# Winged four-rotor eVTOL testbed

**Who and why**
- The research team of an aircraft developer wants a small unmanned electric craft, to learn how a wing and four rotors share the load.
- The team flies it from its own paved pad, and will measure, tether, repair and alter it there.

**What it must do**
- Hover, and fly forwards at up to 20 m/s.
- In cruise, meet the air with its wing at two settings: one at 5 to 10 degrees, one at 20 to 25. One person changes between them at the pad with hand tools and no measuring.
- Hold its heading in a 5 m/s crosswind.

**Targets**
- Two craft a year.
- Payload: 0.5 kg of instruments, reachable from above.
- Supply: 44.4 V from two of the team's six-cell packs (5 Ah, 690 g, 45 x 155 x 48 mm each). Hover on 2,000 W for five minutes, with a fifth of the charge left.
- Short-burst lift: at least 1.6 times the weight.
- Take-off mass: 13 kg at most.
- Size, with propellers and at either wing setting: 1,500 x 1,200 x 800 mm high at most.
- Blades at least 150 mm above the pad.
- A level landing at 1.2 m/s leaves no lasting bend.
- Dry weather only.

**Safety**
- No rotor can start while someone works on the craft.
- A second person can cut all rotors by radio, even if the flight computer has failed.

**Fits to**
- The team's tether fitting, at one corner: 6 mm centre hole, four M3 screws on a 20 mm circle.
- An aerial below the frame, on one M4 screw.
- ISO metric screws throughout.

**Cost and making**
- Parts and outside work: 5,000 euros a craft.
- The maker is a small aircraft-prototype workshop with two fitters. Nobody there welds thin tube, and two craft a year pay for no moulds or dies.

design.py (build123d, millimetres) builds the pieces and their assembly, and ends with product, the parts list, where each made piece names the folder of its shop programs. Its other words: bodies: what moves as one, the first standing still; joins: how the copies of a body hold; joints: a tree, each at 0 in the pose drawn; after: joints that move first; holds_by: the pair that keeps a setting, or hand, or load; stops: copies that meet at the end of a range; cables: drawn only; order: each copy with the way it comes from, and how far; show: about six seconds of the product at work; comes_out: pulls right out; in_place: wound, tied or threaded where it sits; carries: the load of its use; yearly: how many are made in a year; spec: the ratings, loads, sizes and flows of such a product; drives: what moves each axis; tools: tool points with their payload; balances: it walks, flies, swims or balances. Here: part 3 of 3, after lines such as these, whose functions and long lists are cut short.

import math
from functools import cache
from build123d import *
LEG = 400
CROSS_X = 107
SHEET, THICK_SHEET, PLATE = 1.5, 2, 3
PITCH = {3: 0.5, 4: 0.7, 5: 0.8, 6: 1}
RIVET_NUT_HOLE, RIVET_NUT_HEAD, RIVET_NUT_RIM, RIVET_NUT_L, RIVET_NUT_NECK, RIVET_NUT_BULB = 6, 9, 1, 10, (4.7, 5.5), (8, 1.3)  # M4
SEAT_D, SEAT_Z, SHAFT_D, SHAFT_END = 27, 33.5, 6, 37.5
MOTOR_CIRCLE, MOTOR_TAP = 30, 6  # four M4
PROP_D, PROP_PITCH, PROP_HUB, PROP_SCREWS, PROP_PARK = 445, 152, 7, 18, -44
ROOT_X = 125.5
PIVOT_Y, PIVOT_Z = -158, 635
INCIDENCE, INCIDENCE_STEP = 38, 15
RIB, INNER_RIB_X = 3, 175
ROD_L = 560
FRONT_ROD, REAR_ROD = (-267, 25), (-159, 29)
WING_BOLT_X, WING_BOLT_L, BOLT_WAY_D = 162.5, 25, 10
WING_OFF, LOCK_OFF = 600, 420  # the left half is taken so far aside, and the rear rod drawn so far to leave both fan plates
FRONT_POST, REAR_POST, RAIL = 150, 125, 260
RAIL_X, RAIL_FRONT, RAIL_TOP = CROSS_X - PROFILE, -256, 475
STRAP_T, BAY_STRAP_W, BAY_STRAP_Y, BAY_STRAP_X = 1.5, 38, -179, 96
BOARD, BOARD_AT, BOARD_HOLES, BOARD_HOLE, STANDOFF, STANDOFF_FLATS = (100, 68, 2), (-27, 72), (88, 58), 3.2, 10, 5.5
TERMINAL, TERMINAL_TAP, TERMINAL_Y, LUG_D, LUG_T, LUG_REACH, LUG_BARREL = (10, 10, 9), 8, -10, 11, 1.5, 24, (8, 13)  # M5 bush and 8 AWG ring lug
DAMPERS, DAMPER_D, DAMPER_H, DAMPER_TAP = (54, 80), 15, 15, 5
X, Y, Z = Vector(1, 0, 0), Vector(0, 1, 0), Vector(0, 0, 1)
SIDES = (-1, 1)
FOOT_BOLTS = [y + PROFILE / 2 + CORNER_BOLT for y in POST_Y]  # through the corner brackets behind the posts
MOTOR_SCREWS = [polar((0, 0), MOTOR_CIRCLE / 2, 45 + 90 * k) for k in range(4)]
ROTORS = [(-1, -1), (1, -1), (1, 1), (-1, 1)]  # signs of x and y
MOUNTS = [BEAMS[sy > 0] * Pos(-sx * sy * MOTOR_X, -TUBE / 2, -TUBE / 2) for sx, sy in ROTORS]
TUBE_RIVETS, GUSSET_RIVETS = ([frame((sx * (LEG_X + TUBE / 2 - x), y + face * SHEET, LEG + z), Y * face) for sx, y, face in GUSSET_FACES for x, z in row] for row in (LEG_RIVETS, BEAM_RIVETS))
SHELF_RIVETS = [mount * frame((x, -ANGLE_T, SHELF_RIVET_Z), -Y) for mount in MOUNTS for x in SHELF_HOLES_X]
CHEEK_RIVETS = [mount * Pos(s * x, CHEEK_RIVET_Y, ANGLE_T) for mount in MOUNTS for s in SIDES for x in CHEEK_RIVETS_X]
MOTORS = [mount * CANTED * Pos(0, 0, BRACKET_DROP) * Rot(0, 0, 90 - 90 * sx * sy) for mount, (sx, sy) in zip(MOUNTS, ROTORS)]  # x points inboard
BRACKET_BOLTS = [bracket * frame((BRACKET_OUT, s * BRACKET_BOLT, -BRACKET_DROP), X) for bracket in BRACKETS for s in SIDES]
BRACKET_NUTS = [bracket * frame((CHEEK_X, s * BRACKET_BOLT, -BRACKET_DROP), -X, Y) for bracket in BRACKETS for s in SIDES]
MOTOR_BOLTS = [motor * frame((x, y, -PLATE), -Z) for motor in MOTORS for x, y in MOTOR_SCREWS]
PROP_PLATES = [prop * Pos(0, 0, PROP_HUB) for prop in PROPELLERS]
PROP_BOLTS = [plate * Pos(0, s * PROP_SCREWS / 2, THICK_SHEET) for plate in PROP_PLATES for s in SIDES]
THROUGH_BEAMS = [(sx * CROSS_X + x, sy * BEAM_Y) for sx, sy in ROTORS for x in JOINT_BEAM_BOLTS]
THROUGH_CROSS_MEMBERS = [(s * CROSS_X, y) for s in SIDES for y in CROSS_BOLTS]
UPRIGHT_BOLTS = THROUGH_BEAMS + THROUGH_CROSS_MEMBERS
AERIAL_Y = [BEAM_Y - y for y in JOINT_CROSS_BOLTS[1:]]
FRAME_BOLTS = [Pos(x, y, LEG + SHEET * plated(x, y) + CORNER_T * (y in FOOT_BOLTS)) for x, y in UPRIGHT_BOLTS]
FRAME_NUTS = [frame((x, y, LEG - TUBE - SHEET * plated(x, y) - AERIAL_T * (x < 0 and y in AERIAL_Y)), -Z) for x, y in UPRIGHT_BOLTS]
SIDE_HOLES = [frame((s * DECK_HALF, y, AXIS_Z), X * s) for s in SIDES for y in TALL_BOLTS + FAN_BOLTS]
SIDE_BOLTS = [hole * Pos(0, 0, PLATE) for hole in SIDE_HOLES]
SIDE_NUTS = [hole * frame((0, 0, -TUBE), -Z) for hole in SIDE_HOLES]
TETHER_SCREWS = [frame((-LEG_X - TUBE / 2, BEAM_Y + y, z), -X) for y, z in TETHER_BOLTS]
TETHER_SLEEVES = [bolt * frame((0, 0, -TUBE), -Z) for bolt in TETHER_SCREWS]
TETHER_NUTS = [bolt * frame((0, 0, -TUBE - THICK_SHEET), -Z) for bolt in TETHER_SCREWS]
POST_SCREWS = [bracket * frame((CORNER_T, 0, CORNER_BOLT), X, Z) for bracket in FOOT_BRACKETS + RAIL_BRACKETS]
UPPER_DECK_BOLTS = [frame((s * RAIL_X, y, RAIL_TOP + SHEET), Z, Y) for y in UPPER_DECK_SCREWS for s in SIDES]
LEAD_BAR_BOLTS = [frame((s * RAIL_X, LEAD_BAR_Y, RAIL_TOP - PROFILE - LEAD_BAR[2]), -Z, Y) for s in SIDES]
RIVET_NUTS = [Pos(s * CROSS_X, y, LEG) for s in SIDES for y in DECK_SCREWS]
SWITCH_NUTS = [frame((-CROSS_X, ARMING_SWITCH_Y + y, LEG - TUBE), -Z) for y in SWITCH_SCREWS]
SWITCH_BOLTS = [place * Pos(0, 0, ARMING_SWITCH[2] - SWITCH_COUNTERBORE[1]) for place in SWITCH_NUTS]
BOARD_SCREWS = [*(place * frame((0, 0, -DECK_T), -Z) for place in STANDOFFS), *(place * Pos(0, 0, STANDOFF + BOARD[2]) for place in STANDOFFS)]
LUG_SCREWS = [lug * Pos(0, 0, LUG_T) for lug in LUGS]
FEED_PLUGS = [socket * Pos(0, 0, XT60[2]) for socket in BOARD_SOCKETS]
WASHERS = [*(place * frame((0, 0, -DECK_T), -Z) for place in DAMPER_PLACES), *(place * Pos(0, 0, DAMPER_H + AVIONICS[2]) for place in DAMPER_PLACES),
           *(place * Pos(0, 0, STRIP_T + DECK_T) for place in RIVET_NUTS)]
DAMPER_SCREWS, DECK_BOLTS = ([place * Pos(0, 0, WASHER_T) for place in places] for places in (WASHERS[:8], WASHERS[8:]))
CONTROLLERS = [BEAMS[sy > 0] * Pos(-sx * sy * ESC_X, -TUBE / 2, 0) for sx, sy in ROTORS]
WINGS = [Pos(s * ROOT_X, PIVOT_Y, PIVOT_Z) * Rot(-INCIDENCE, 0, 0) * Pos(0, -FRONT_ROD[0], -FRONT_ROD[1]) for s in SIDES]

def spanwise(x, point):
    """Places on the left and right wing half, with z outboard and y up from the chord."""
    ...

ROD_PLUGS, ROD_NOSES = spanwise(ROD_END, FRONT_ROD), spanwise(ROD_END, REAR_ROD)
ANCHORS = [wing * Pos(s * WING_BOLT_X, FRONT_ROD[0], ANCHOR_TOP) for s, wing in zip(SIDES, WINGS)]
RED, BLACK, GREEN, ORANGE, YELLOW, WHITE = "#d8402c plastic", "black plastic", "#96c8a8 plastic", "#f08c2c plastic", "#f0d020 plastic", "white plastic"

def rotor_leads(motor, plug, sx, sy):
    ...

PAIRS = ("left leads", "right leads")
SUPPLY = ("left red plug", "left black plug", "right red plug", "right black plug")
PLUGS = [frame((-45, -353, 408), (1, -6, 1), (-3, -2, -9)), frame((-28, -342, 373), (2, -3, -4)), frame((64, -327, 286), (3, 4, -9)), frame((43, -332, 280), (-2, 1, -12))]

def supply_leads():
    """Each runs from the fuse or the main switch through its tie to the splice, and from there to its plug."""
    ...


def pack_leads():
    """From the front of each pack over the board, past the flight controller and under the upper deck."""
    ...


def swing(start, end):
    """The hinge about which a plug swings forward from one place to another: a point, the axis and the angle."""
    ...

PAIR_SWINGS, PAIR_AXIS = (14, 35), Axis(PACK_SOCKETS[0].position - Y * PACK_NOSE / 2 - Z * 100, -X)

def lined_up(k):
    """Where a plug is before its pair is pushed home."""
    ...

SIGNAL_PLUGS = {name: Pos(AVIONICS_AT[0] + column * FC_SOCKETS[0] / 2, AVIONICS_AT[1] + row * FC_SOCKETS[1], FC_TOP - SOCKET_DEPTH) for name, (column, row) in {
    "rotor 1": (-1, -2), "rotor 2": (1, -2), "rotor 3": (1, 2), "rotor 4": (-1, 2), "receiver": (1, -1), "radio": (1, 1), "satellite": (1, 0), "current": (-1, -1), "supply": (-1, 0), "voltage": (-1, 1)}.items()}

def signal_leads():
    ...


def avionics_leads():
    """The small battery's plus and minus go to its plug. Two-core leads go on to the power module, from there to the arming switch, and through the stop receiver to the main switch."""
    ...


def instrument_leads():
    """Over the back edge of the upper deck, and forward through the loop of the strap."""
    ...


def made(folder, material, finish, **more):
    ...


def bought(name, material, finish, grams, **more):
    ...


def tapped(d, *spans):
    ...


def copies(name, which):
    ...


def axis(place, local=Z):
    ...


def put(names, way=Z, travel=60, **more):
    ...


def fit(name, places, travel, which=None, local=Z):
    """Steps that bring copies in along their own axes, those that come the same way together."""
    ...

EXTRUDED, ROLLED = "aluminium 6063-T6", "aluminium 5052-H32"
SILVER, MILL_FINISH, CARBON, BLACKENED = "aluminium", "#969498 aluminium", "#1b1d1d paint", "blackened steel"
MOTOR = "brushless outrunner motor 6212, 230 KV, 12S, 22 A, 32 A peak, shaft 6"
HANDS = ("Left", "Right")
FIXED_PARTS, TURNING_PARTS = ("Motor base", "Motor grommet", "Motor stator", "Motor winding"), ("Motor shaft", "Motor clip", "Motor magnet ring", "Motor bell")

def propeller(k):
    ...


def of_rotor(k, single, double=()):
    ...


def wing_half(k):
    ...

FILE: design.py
def wing_joins(k):
    skin, edge, inner, outer, tip, root_rib, inner_rib, collar, anchor, front, rear, plug, pin = wing_half(k)
    return [[a, b, "glue"] for a, b in (*((skin, part) for part in (edge, inner, outer, root_rib, inner_rib, tip)), (edge, inner), (edge, outer), (tip, outer), (root_rib, inner), (inner_rib, inner), (inner_rib, outer),
                                        (collar, root_rib), (front, inner), (front, inner_rib), (front, collar), (front, anchor), (rear, inner), (rear, root_rib), (rear, inner_rib), (plug, rear), (pin, root_rib))]


def wing_steps(k):
    """A half is glued up on the craft's own two waxed rods, so that its sockets take their pitch from them. It is drawn off to be skinned:
    the cured skin is sprung open, wrapped round it on thickened epoxy, and taped shut until that has set, with no vacuum."""
    skin, edge, inner, outer, tip, root_rib, inner_rib, collar, anchor, front, rear, plug, pin = wing_half(k)
    out, up, hand = X * SIDES[k], axis(WINGS[k]), HANDS[k].lower()
    return [{"group": f"{hand} root", "steps": [{"put": [root_rib]}, put([collar, pin], out)]}, put([f"@{hand} root"], out, 200), put([front, rear], out, 200), put([plug], out, 30),
            {"group": f"{hand} core", "steps": [{"put": [inner]}, put([anchor], up)]}, put([f"@{hand} core"], out, 200), put([inner_rib], out), put([outer], out), put([tip], out),
            {"put": [edge], "in_place": "poured"}, {"put": [skin], "in_place": "wound"}, *fit("Wing bolt", ANCHORS, 40, [k])]


def motor_steps(k):
    up = -Vector(axis(MOTORS[k]))
    return [{"group": f"motor {k + 1}", "steps": [{"put": of_rotor(k, FIXED_PARTS + TURNING_PARTS, ("Bearing outer ring", "Bearing inner ring"))},
                                                  put(of_rotor(k, (), ["Motor bracket"]), up), *fit("Motor screw", MOTOR_BOLTS, 50, range(4 * k, 4 * k + 4))]},
            put([f"@motor {k + 1}"], -up, 80)]


DECK_UNITS = ["Main switch-1", "Main fuse-1", "Stop receiver-1", "Power module-1", "Avionics battery-1", "Battery socket-1", "Radio receiver-1", "Telemetry radio-1", "Satellite receiver-1", "Battery pad-1"]
FOOT = [k for k, (x, y) in enumerate(UPRIGHT_BOLTS) if y in FOOT_BOLTS]
UNDER_AERIAL = [k for k, (x, y) in enumerate(UPRIGHT_BOLTS) if x < 0 and y in AERIAL_Y]
FLAT = [k for k in range(len(UPRIGHT_BOLTS)) if k not in FOOT + UNDER_AERIAL]
SPIN = (-1, 1, -1, 1)  # about each shaft: so a rotor's drag and its canted thrust yaw the craft the same way

UNBOLTED = {"wing screw": 360 * math.ceil(WING_BOLT_L / PITCH[4])}
PLUGGED = [["Red plug-1", "Lead flag-1"], ["Black plug-1", "Plug sleeve-1"], ["Red plug-2", "Plug sleeve-2"], ["Black plug-2", "Lead tape-1"]]


def plugging_in():
    """The hinges of the supply leads, in the order in which they are moved."""
    joints = []
    for pair, push, plugs in zip(PAIRS, PAIR_SWINGS, ((0, 1), (3, 2))):
        for name, on, point, way, angle in (*((SUPPLY[k], pair, *swing(PLUGS[k], lined_up(k))) for k in plugs), (pair, "frame", PAIR_AXIS.position, PAIR_AXIS.direction, push)):
            joints.append({"name": name, "type": "hinge", "on": on, "moves": name, "at": [round(v, 3) for v in point], "axis": [round(v, 6) for v in way],
                           "range": [0, round(angle, 3)], "slack": True, "after": {joint["name"]: joint["range"][1] for joint in joints}})
    return joints


def spin(turns):
    return {f"rotor {k + 1}": 360 * turns * way for k, way in enumerate(SPIN)}


product = {
    "name": "Winged four-rotor eVTOL testbed",
    "yearly": 2,
    "pieces": {
        "Beam": made("beam", EXTRUDED, SILVER),
        "Leg": made("leg", EXTRUDED, SILVER),
        "Tether leg": made("tether_leg", EXTRUDED, SILVER),
        "Left cross member": made("left_cross_member", EXTRUDED, SILVER),
        "Right cross member": made("right_cross_member", EXTRUDED, SILVER),
        "Beam sleeve": made("beam_sleeve", EXTRUDED, SILVER),
        "Crush sleeve": made("crush_sleeve", EXTRUDED, SILVER),
        "Side sleeve": made("side_sleeve", EXTRUDED, SILVER),
        "Tether sleeve": made("tether_sleeve", EXTRUDED, SILVER),
        "Deck spacer": made("deck_spacer", EXTRUDED, SILVER),
        "Gusset": made("gusset", ROLLED, MILL_FINISH),
        "Joint plate": made("joint_plate", ROLLED, MILL_FINISH),
        "Tether plate": made("tether_plate", ROLLED, MILL_FINISH),
        "Aerial bracket": made("aerial_bracket", ROLLED, MILL_FINISH),
        "Shelf angle": made("shelf_angle", EXTRUDED, SILVER),
        "Left cheek": made("left_cheek", EXTRUDED, SILVER),
        "Right cheek": made("right_cheek", EXTRUDED, SILVER),
        "Motor bracket": made("motor_bracket", ROLLED, MILL_FINISH),
        "Propeller plate": made("propeller_plate", ROLLED, MILL_FINISH),
        "Tall plate": made("tall_plate", ROLLED, MILL_FINISH),
        "Fan plate": made("fan_plate", ROLLED, MILL_FINISH),
        "Front post": made("front_post", EXTRUDED, SILVER),
        "Rear post": made("rear_post", EXTRUDED, SILVER),
        "Rail": made("rail", EXTRUDED, SILVER),
        "Upper deck": made("upper_deck", ROLLED, MILL_FINISH),
        "Lower deck": made("lower_deck", "plywood", "plywood"),
        "Avionics plate": made("avionics_plate", "plywood", "plywood"),
        "Lead bar": made("lead_bar", ROLLED, MILL_FINISH),
        "Deck strip": made("deck_strip", "foam", "black rubber"),
        "Tail pad": made("tail_pad", "foam", "black rubber"),
        "Battery pad": made("battery_pad", "foam", "black rubber"),
        "Distribution board": made("distribution_board", "FR4", "black plastic"),
        **{f"{hand} skin": made(f"{hand.lower()}_skin", "fabric", CARBON) for hand in HANDS},  # carbon twill in epoxy, vacuum-bagged and cured on a solid form, and clear-coated
        **{f"{hand} trailing edge": bought(f"epoxy resin filled with microballoons, for the {hand.lower()} half", "epoxy", "#e0d4b0 plastic", 24) for hand in HANDS},
        **{f"{hand} {part} core": made(f"{hand.lower()}_{part}_core", "foam", "#9cc3dc plastic") for hand in HANDS for part in ("inner", "outer")},  # rigid extruded polystyrene
        **{f"{hand} tip": made(f"{hand.lower()}_tip", "PA12", CARBON) for hand in HANDS},
        "Root rib": made("root_rib", "plywood", "maple"),
        "Inner rib": made("inner_rib", "plywood", "maple"),
        "Root collar": made("root_collar", "aluminium 6061-T6", SILVER),
        "Stop pin": made("stop_pin", "aluminium 7075-T6", SILVER),
        "Rod plug": made("rod_plug", "aluminium 6061-T6", SILVER),
        "Rod nose": made("rod_nose", "aluminium 6061-T6", SILVER),
        "Rod ring": made("rod_ring", "aluminium 6061-T6", SILVER),
        "Rod anchor": made("rod_anchor", "aluminium 6061-T6", SILVER),
        "Socket plug": made("socket_plug", "aluminium 6061-T6", SILVER),
        # Stock carbon tube, listed at its finished sizes: it is cut to length wet and chamfered, the 12 x 10 sockets are reamed, and the front one is drilled through its anchor
        "Cross rod": bought("carbon tube 10 x 8 x 560", "carbon fibre", "#2e3032 plastic", 24),
        "Front socket": bought("carbon tube 12 x 10.2 x 171", "carbon fibre", "#2e3032 plastic", 8),
        "Rear socket": bought("carbon tube 12 x 10.2 x 178", "carbon fibre", "#2e3032 plastic", 9),
        "Motor base": bought(MOTOR, "aluminium 7075", SILVER, 42, threads=tapped(4, *(((x, y, 0), (x, y, MOTOR_TAP)) for x, y in MOTOR_SCREWS))),
        "Motor grommet": bought(MOTOR, "PA6", BLACK, 0.4),
        "Motor stator": bought(MOTOR, "electrical steel", "steel", 78),
        "Motor winding": bought(MOTOR, "copper", "copper", 46),
        "Bearing outer ring": bought(MOTOR, "bearing steel", "steel", 2.8),
        "Bearing inner ring": bought(MOTOR, "bearing steel", "steel", 1.1),
        "Motor shaft": bought(MOTOR, "hardened steel", "steel", 8),
        "Motor clip": bought(MOTOR, "spring steel", BLACKENED, 0.3),
        "Motor magnet ring": bought(MOTOR, "steel and neodymium", "#202426 paint", 66),
        "Motor bell": bought(MOTOR, "aluminium 7075", SILVER, 23, threads=tapped(3, *(((0, s * PROP_SCREWS / 2, SEAT_Z), (0, s * PROP_SCREWS / 2, SEAT_Z - 7)) for s in SIDES))),
        "Clockwise propeller": bought("carbon propeller 17.5 x 6, clockwise", "carbon fibre", "#2e3032 plastic", 32),
        "Anticlockwise propeller": bought("carbon propeller 17.5 x 6, anticlockwise", "carbon fibre", "#2e3032 plastic", 32),
        "Speed controller": bought("brushless speed controller 60 A, 12S, opto", "aluminium and FR4", "dark grey plastic", 55),
        "Battery": bought("lithium polymer battery pack 6S 22.2 V 5 Ah 35C with protection and thermistor, 8 AWG leads", "lithium polymer", "#26282c plastic", 690),
        "Avionics battery": bought("lithium polymer battery pack 2S 7.4 V 0.8 Ah with protection and thermistor", "lithium polymer", "#26282c plastic", 44),
        "Battery plug": bought("XT60 cable plug 30 A, on the avionics battery", "PA6", YELLOW, 4),
        "Battery socket": bought("XT60 socket with side entry 30 A", "PA6", YELLOW, 4),
        "Main fuse": bought("MIDI fuse 150 A 58 V in a covered holder with two M5 ring lugs", "PA6", BLACK, 36),
        "Main switch": bought("solid-state anti-spark main switch 150 A 60 V with current sensor, open without its enable signal", "aluminium", "dark grey paint", 45),
        "Stop receiver": bought("fail-safe radio emergency stop receiver 429 MHz with enable output, 5 V 0.3 W", "ABS", BLACK, 14),
        "Power module": bought("regulator module 7.4 V to 5 V 3 A with 3 A fuse and switch input", "FR4 in PVC", BLACK, 9),
        "Arming switch": bought("rocker switch in a screw-on case 30 V 3 A", "ABS", BLACK, 10),
        "Switch plug": bought("keyed inline connector pair, 2 ways, 3 A", "PA6", "#60646c plastic", 1),
        "Board terminal": bought("solder-in bush terminal M5, 175 A, tinned brass", "brass", "zinc steel", 5, threads=tapped(5, ((0, 0, TERMINAL[2]), (0, 0, TERMINAL[2] - TERMINAL_TAP)))),
        "Ring lug": bought("crimp ring lug M5 for 8 AWG, tinned copper", "copper", "zinc steel", 4),
        "Feed socket": bought("XT60 board socket 30 A, 60 A peak", "PA6", YELLOW, 3.5),
        "Feed plug": bought("XT60 cable plug 30 A, 60 A peak", "PA6", YELLOW, 3.5),
        "Flight controller": bought("flight controller with gyros, accelerometers and barometer, 5 V 2 W", "ABS", "#e8822a plastic", 34),
        "Radio receiver": bought("radio control receiver 2.4 GHz, 5 V 0.3 W", "ABS", BLACK, 12),
        "Telemetry radio": bought("telemetry radio 920 MHz, 5 V 0.5 W", "ABS", BLACK, 16),
        "Satellite receiver": bought("GNSS receiver with compass on a stand, 5 V 0.4 W", "ABS", WHITE, 42),
        "Bullet joint": bought("bullet connector pair 4 mm, 60 A, sleeved", "brass in PVC", "#1468d0 plastic", 4),
        **{f"{colour} {half}": bought(f"shrouded bullet {half} 7 mm, 80 A, 150 A peak, {colour.lower()}", "brass in PA6", finish, 8)
           for colour, finish in (("Red", "#c8403c plastic"), ("Black", "#303236 plastic")) for half in ("plug", "socket")},
        "Plug sleeve": bought("adhesive-lined heat-shrink sleeve", "PVC", "#24508c plastic", 0.4),
        "Lead tape": bought("polyimide adhesive tape", "PET", "#a86a1c plastic", 0.2, flexible=True),
        "Lead flag": bought("white cloth adhesive tape", "fabric", WHITE, 0.2, flexible=True),
        "Instrument plug": bought("XT60 plug", "PA6", YELLOW, 4),
        "Signal plug": bought("keyed signal plug, 1.25 pitch, 8 ways, 1 A", "PA6", WHITE, 0.3),
        "Taped splice": bought("pair of insulated butt splices 8 AWG, 120 A, taped", "brass in PVC", "#ecd84c plastic", 5),
        "Controller tape": bought("cloth adhesive tape", "fabric", "#dcdce0 plastic", 3, flexible=True),
        "Bay strap": bought("hook-and-loop strap 38 x 700", "fabric", "#24282c plastic", 16, flexible=True),
        "Battery strap": bought("hook-and-loop strap 20 x 350", "fabric", "#24282c plastic", 6, flexible=True),
        "Cable tie": bought("cable tie 3.6 x 200, nylon, 180 N", "pa66", BLACK, 1, flexible=True),
        **{name: bought("cable tie 3.6 x 100, nylon, 180 N", "pa66", BLACK, 0.4, flexible=True) for name in ("Lead tie", "Feed tie")},  # each is captive in its two slots
        "Socket tie": bought("releasable cable tie 3.6 x 150, nylon, 180 N", "pa66", BLACK, 0.7, flexible=True),
        "Corner bracket": bought("die-cast corner bracket for profile 30, slot 8", "aluminium", SILVER, 15),
        "Hammer nut": bought("hammer nut for profile 30, slot 8, M6, steel", "mild steel", "zinc steel", 3.2, threads=tapped(6, ((0, 0, 1.6), (0, 0, -4.2)))),
        **{name: bought("blind rivet ISO 15977 3.2 x 6, class H", "aluminium AlMg3.5", SILVER, 0.34, set=True) for name in ("Tube rivet", "Beam rivet")},
        **{name: bought("blind rivet ISO 15977 3.2 x 8, class H", "aluminium AlMg3.5", SILVER, 0.41, set=True) for name in ("Shelf rivet", "Cheek rivet")},
        "Rivet nut": bought("blind rivet nut M4, flat head, sheet 0.5-3, steel", "zinc steel", "zinc steel", 1.4, set=True, threads=tapped(4, ((0, 0, -RIVET_NUT_NECK[1]), (0, 0, -RIVET_NUT_L)))),
        "Frame nut": bought("serrated flange nut M5, class 8, zinc plated, DIN 6923", "steel, class 8", "zinc steel", 2.1, threads=tapped(5, ((0, 0, 0), (0, 0, 5)))),
        "Side nut": bought("serrated flange nut M6, class 8, zinc plated, DIN 6923", "steel, class 8", "zinc steel", 3.8, threads=tapped(6, ((0, 0, 0), (0, 0, 6)))),
        "Standoff": bought("hexagon standoff M3 x 10, female-female, 5.5 across flats, brass", "brass", "brass", 1.8, threads=tapped(3, ((0, 0, 0), (0, 0, STANDOFF / 2)), ((0, 0, STANDOFF), (0, 0, STANDOFF / 2)))),
        "Damper": bought("silicone gel buffer mount 15 x 15 M4, two tapped holes, 1 N/mm", "silicone", "black rubber", 5, threads=tapped(4, ((0, 0, 0), (0, 0, DAMPER_TAP)), ((0, 0, DAMPER_H), (0, 0, DAMPER_H - DAMPER_TAP)))),
        "Frame bolt": {"bought": "ISO7380 M5x45", "finish": BLACKENED},
        "Side bolt": {"bought": "ISO4762 M6x40", "finish": BLACKENED},
        "Tether bolt": {"bought": "ISO4762 M4x40", "finish": BLACKENED},
        "Tether nut": {"bought": "ISO10511 M4"},
        "Bracket bolt": {"bought": "ISO4762 M5x12", "finish": BLACKENED},
        "Bracket nut": {"bought": "ISO7040 M5"},
        "Motor screw": {"bought": "ISO4762 M4x8", "finish": BLACKENED},
        "Propeller screw": {"bought": "ISO4762 M3x14"},
        "Corner screw": {"bought": "ISO7380 M6x12"},
        "Upper deck screw": {"bought": "ISO4762 M6x10"},
        "Lead bar screw": {"bought": "ISO7380 M6x10", "finish": BLACKENED},
        "Deck screw": {"bought": "ISO7380 M4x20", "finish": BLACKENED},
        "Board screw": {"bought": "ISO4762 M3x6"},
        "Damper screw": {"bought": "ISO7380 M4x8"},
        "Switch screw": {"bought": "ISO7380 M4x20", "finish": BLACKENED},
        "Lug screw": {"bought": "ISO4762 M5x8"},
        "Wing bolt": {"bought": "ISO4762 M4x25", "finish": BLACKENED},
        "Washer": {"bought": "ISO7089 M4"},
    },
    "bodies": {
        "frame": ["Beam-1"],
        **{f"rotor {k + 1}": [*of_rotor(k, (*TURNING_PARTS, "Propeller plate"), ("Bearing inner ring", "Propeller screw")), propeller(k)] for k in range(4)},
        "wing": [*wing_half(1), "Cross rod-1", *copies("Rod plug", 2), "Rod ring-1", "Wing bolt-2"],
        "left wing": wing_half(0),
        "lock rod": ["Cross rod-2", *copies("Rod nose", 2)],
        "wing screw": ["Wing bolt-1"],
        **{pair: [f"Taped splice-{k + 1}"] for k, pair in enumerate(PAIRS)},
        **dict(zip(SUPPLY, PLUGGED)),
    },
    "joins": [
        *wing_joins(0), *wing_joins(1), *([end, "Cross rod-1", "glue"] for end in (*copies("Rod plug", 2), "Rod ring-1")), *([end, "Cross rod-2", "glue"] for end in copies("Rod nose", 2)),
        *([unit, "Lower deck-1", "glue"] for unit in DECK_UNITS), ["Flight controller-1", "Avionics plate-1", "glue"],
        ["Tail pad-1", "Beam-2", "glue"], *([f"Deck strip-{k + 1}", f"{HANDS[k // 2]} cross member-1", "glue"] for k in range(4)),
        *([f"Speed controller-{k + 1}", other, "glue"] for k in range(4) for other in (f"Beam-{k // 2 + 1}", f"Controller tape-{k + 1}")),
        *([part, "Distribution board-1", "solder"] for part in copies("Board terminal", 2) + copies("Feed socket", 4)), *([*pair, "glue"] for pair in PLUGGED[1:3]),
        *([f"Socket tie-{k + 1}", f"{colour} socket-{k + 1}", "tie"] for k in range(2) for colour in ("Red", "Black")),
        *([f"Cable tie-{k + 1}", f"Beam-{k // 2 + 1}", "tie"] for k in range(4)),
        *([strap, pack, "tie"] for strap in copies("Battery strap", 2) for pack in copies("Battery", 2)),  # closed by hook and loop
        ["Bay strap-1", "Upper deck-1", "glue"],  # it clings to a self-adhesive hook patch on the deck
    ],
    "joints": [
        *({"name": f"rotor {k + 1}", "type": "hinge", "on": "frame", "moves": f"rotor {k + 1}", "at": list(motor.position), "axis": axis(motor)} for k, motor in enumerate(MOTORS)),
        {"name": "incidence", "type": "hinge", "on": "frame", "moves": "wing", "at": [0, PIVOT_Y, PIVOT_Z], "axis": [-1, 0, 0], "range": [0, INCIDENCE_STEP],
         "after": {**UNBOLTED, "left wing": WING_OFF, "lock rod": LOCK_OFF}, "holds_by": ["Cross rod-2", "Fan plate-1"]},
        {"name": "left wing", "type": "slide", "on": "wing", "moves": "left wing", "at": [-ROOT_X, PIVOT_Y, PIVOT_Z], "axis": [-1, 0, 0], "range": [0, WING_OFF],
         "comes_out": True, "after": UNBOLTED, "holds_by": ["Wing bolt-1", "Rod plug-1"]},
        {"name": "lock rod", "type": "slide", "on": "wing", "moves": "lock rod", "at": list(ROD_NOSES[0].position), "axis": [-1, 0, 0], "range": [0, LOCK_OFF],
         "comes_out": True, "after": {**UNBOLTED, "left wing": WING_OFF}},
        {"name": "wing screw", "type": "screw", "on": "left wing", "moves": "wing screw", "at": list(ANCHORS[0].position), "axis": axis(ANCHORS[0]), "pitch": PITCH[4], "range": [0, UNBOLTED["wing screw"]], "comes_out": True},
        *sorted(plugging_in(), key=lambda joint: joint["on"] != "frame"),
    ],
    "stops": [{"joint": "incidence", "at": at, "between": ["Stop pin-2", "Tall plate-2"]} for at in (0, INCIDENCE_STEP)],
    # Direct drive at 0.0415 N m an ampere: 0.9 N m at 22 A without end, 1.3 N m at 32 A. With leads and payload, 11.4 kg, a rotor hovers at 31 N, 5,600 rpm and 0.7 N m.
    # At 7,600 rpm it gives 57 N, so that the four lift 1.85 times the weight. That takes 33 V of back EMF, 4.5 V in motor and controller and 5.5 V in packs and leads: 43 of the 44.4 V.
    "drives": [{"joint": f"rotor {k + 1}", "by": [f"Motor stator-{k + 1}", f"Motor magnet ring-{k + 1}"], "rated": 0.9, "peak": 1.3, "speed": 7600 * 6, "brake": False} for k in range(4)],
    # The payload is instruments under the bay strap.
    "tools": [{"on": "Upper deck-1", "at": [0, BAY_STRAP_Y, RAIL_TOP + SHEET], "payload_kg": 0.5}],
    "carries": [{"on": ["Upper deck-1"], "newtons": 5}],
    "balances": True,
    # 44.4 V rail from two 6S packs in series. Hover takes 1,640 W at the shafts, and at 82% that is 2,000 W and 45 A from the packs; bursts take 128 A.
    #   The four 8 AWG leads at the front are the craft's supply leads. They are dead while they hang, and no rotor can turn until all four are plugged in.
    #   Left pack minus: black plug, black lead, main switch, board. Right pack plus: red plug, red lead, main switch, board.
    #   Left pack plus: red plug, green lead, 150 A fuse, green lead, black plug, right pack minus.
    #   Plugged in, each lead is a loop with both ends tied to the lead bar, and reaches 140 mm from there at most; the nearest blade passes 200 mm away.
    #   Each speed controller (60 A) plugs into the board with an XT60 on a 12 AWG pair, and feeds its motor by three 14 AWG phases through bullet joints.
    #   The 16 AWG pair on the upper deck feeds instruments, 1 A, through a 2 A 58 V blade fuse on the board.
    # 5 V rail, 0.7 A of 3 A, from a 2S battery of its own through the fused power module, which the arming switch turns on. It feeds the stop receiver and the flight controller.
    #   The flight controller feeds and reads the radio receiver, the telemetry radio and the satellite receiver, reads the current sensor in the main switch
    #   and the divided pack voltage from the board, and has a signal lead to each speed controller.
    # Start: arming switch on, and the avionics are checked with the drives dead; packs plugged in; all stand clear; the stop button on the hand transmitter is released.
    # Stop: the main switch conducts only while the stop receiver hears that transmitter, so its button cuts all four drives from a distance, without the flight controller.
    #   If only the pilot's radio is lost, or the packs run low, the flight controller lands the craft.
    # The motors have no encoders and no brakes: the controllers time them from the idle phase and brake them electrically.
    "cables": [*pack_leads(), *supply_leads(), *(cable for motor, plug, signs in zip(MOTORS, FEED_PLUGS, ROTORS) for cable in rotor_leads(motor, plug, *signs)),
               *signal_leads(), *avionics_leads(), *instrument_leads()],
    # Sawn ends are deburred by hand, each rivet hole is run through with the drill as its rivet goes in, and screws without a lock nut get medium threadlocker.
    # The leads are laid before their ties are closed and the upper deck goes on.
    "order": [
        {"put": ["Beam-1"]}, put(["Left cross member-1", "Right cross member-1"], Y), put(["Beam-2"], Y),
        put(copies("Beam sleeve", len(THROUGH_BEAMS)) + copies("Crush sleeve", len(THROUGH_CROSS_MEMBERS)), Z, 40), *fit("Side sleeve", SIDE_HOLES, 40), *fit("Rivet nut", RIVET_NUTS + SWITCH_NUTS, 20),
        put(copies("Joint plate", 4)), put(copies("Joint plate", range(4, 8)), -Z),
        *fit("Frame bolt", FRAME_BOLTS, 60, FLAT + UNDER_AERIAL), *fit("Frame nut", FRAME_NUTS, 20, FLAT), put(["Aerial bracket-1"], -Z), *fit("Frame nut", FRAME_NUTS, 120, UNDER_AERIAL),
        put(["Leg-1", "Tether leg-1"], -X), put(["Leg-2", "Leg-3"], X),
        *(put(copies("Gusset", range(k, 8, 2)), Y * face) for k, face in enumerate(SIDES)),
        *fit("Shelf angle", MOUNTS, 40, local=-Y), *fit("Tube rivet", TUBE_RIVETS, 20), *fit("Beam rivet", GUSSET_RIVETS, 20), *fit("Shelf rivet", SHELF_RIVETS, 20),
        put(copies("Left cheek", 4) + copies("Right cheek", 4), -Z), *fit("Cheek rivet", CHEEK_RIVETS, 40),
        *fit("Tether sleeve", TETHER_SLEEVES, 40), put(["Tether plate-1"], X), *fit("Tether bolt", TETHER_SCREWS, 50), *fit("Tether nut", TETHER_NUTS, 20),
        *(step for k in range(4) for step in motor_steps(k)), *fit("Bracket bolt", BRACKET_BOLTS, 30), *fit("Bracket nut", BRACKET_NUTS, 8),
        put(copies("Deck strip", 4) + ["Tail pad-1"]), put(copies("Deck spacer", 4)),
        {"group": "board", "steps": [{"put": ["Distribution board-1"]}, put(copies("Board terminal", 2) + copies("Feed socket", 4), Z, 20)]},
        {"group": "deck", "steps": [
            {"put": ["Lower deck-1"]}, put(copies("Standoff", 4) + copies("Damper", 4)), put(["@board"]), put(["Avionics plate-1"]),
            *fit("Board screw", BOARD_SCREWS, 20), *fit("Washer", WASHERS, 20, range(8)), *fit("Damper screw", DAMPER_SCREWS, 20), put(["Flight controller-1", *DECK_UNITS]),
            put(copies("Ring lug", 2), Z, 20), *fit("Lug screw", LUG_SCREWS, 20), put(copies("Signal plug", len(SIGNAL_PLUGS)), Z, 10)]},
        put(["@deck"]), *fit("Washer", WASHERS, 20, range(8, 12)), *fit("Deck screw", DECK_BOLTS, 30),
        put(copies("Front post", 2) + copies("Rear post", 2)), put(copies("Hammer nut", range(8)), Z, 160),
        put(copies("Corner bracket", 4)), *fit("Corner screw", POST_SCREWS, 16, range(4)), *fit("Frame bolt", FRAME_BOLTS, 60, FOOT), *fit("Frame nut", FRAME_NUTS, 20, FOOT),
        put(copies("Corner bracket", range(4, 8)), Z, 100), *fit("Corner screw", POST_SCREWS, 20, range(4, 8)), put(copies("Rail", 2), -Y, RAIL + 20),
        *(put(copies("Hammer nut", (k, k + 1)), -Y, RAIL) for k in (10, 14, 12, 8)), put(copies("Corner screw", range(8, 12)), Z, 20),
        put(copies("Hammer nut", (16, 17)), -Y, RAIL), put(["Lead bar-1"], -Y, 100), *fit("Lead bar screw", LEAD_BAR_BOLTS, 20),
        put(["Arming switch-1"], -Z), *fit("Switch screw", SWITCH_BOLTS, 30), put(["Switch plug-1"], -Z),
        *fit("Speed controller", CONTROLLERS, 30, local=-Y), {"put": copies("Controller tape", 4), "in_place": "wound"}, put(copies("Feed plug", 4), Z, 20),
        *(put(copies("Bullet joint", range(k, 12, 3))) for k in range(3)), {"put": copies("Cable tie", 4) + copies("Lead tie", 4) + copies("Feed tie", 4), "in_place": "tied"},
        put(copies("Taped splice", 2), -Y), put(copies("Red plug", 2) + copies("Black plug", 2), -X, 20), *({"put": [wrap], "in_place": "wound"} for plug, wrap in PLUGGED),
        put(["Upper deck-1"], Z, 100), *fit("Upper deck screw", UPPER_DECK_BOLTS, 20), {"put": ["Bay strap-1"], "in_place": "threaded"}, put(["Instrument plug-1"]),
        *(put(copies(name, [k]), X * s) for k, s in enumerate(SIDES) for name in ("Tall plate", "Fan plate")), *fit("Side bolt", SIDE_BOLTS, 50),
        # Both rods go through the plates before the side nuts are drawn tight, and so bring the four plates into line.
        {"group": "front rod", "steps": [{"put": ["Cross rod-1"]}, put(["Rod ring-1"], -X, 200), *fit("Rod plug", ROD_PLUGS, 30)]}, put(["@front rod"], -X, ROD_L),
        {"group": "lock rod", "steps": [{"put": ["Cross rod-2"]}, *fit("Rod nose", ROD_NOSES, 30)]}, put(["@lock rod"], -X, ROD_L), *fit("Side nut", SIDE_NUTS, 12),
        *wing_steps(1), *wing_steps(0),
        *(put([pack], Z, 80) for pack in copies("Battery", 2)), {"put": copies("Battery strap", 2), "in_place": "threaded"}, put(["Battery plug-1"], X, 12),
        put(copies("Red socket", 2) + copies("Black socket", 2), Y, 60), {"put": copies("Socket tie", 2), "in_place": "tied"},
        *(put([propeller(k)], axis(MOTORS[k]), 30) for k in range(4)), *fit("Propeller plate", PROP_PLATES, 20), *fit("Propeller screw", PROP_BOLTS, 20),
    ],
    "show": [
        {"move": UNBOLTED, "seconds": 0.3}, {"move": {"left wing": WING_OFF}, "seconds": 0.5}, {"move": {"lock rod": LOCK_OFF}, "seconds": 0.4}, {"move": {"incidence": INCIDENCE_STEP}, "seconds": 0.6},
        {"move": {"lock rod": 0}, "seconds": 0.4}, {"move": {"left wing": 0}, "seconds": 0.5}, {"move": {"wing screw": 0}, "seconds": 0.3},
        *({"move": {joint["name"]: joint["range"][1]}, "seconds": 0.2} for joint in plugging_in()),
        {"move": spin(1), "seconds": 0.8}, {"move": spin(7), "seconds": 2, "steady": True},
    ],
    "spec": {"grams": 9000, "volts": 44.4, "watts": 2000, "run_hours": 0.085, "size": [1360, None, 692],
             "loads": [{"on": "Motor base-1", "newtons": 57, "way": axis(MOTORS[0], -Z), "at": list(MOTORS[0].position)},
                       *({"on": f"{hand} cross member-1", "newtons": 520, "way": [0, 0, -1], "at": [s * CROSS_X, 0, LEG]} for s, hand in zip(SIDES, HANDS)),
                       {"on": "Inner rib-2", "newtons": 65, "way": axis(WINGS[1]), "at": list(spanwise(INNER_RIB_X, REAR_ROD)[1].position)}]},
}
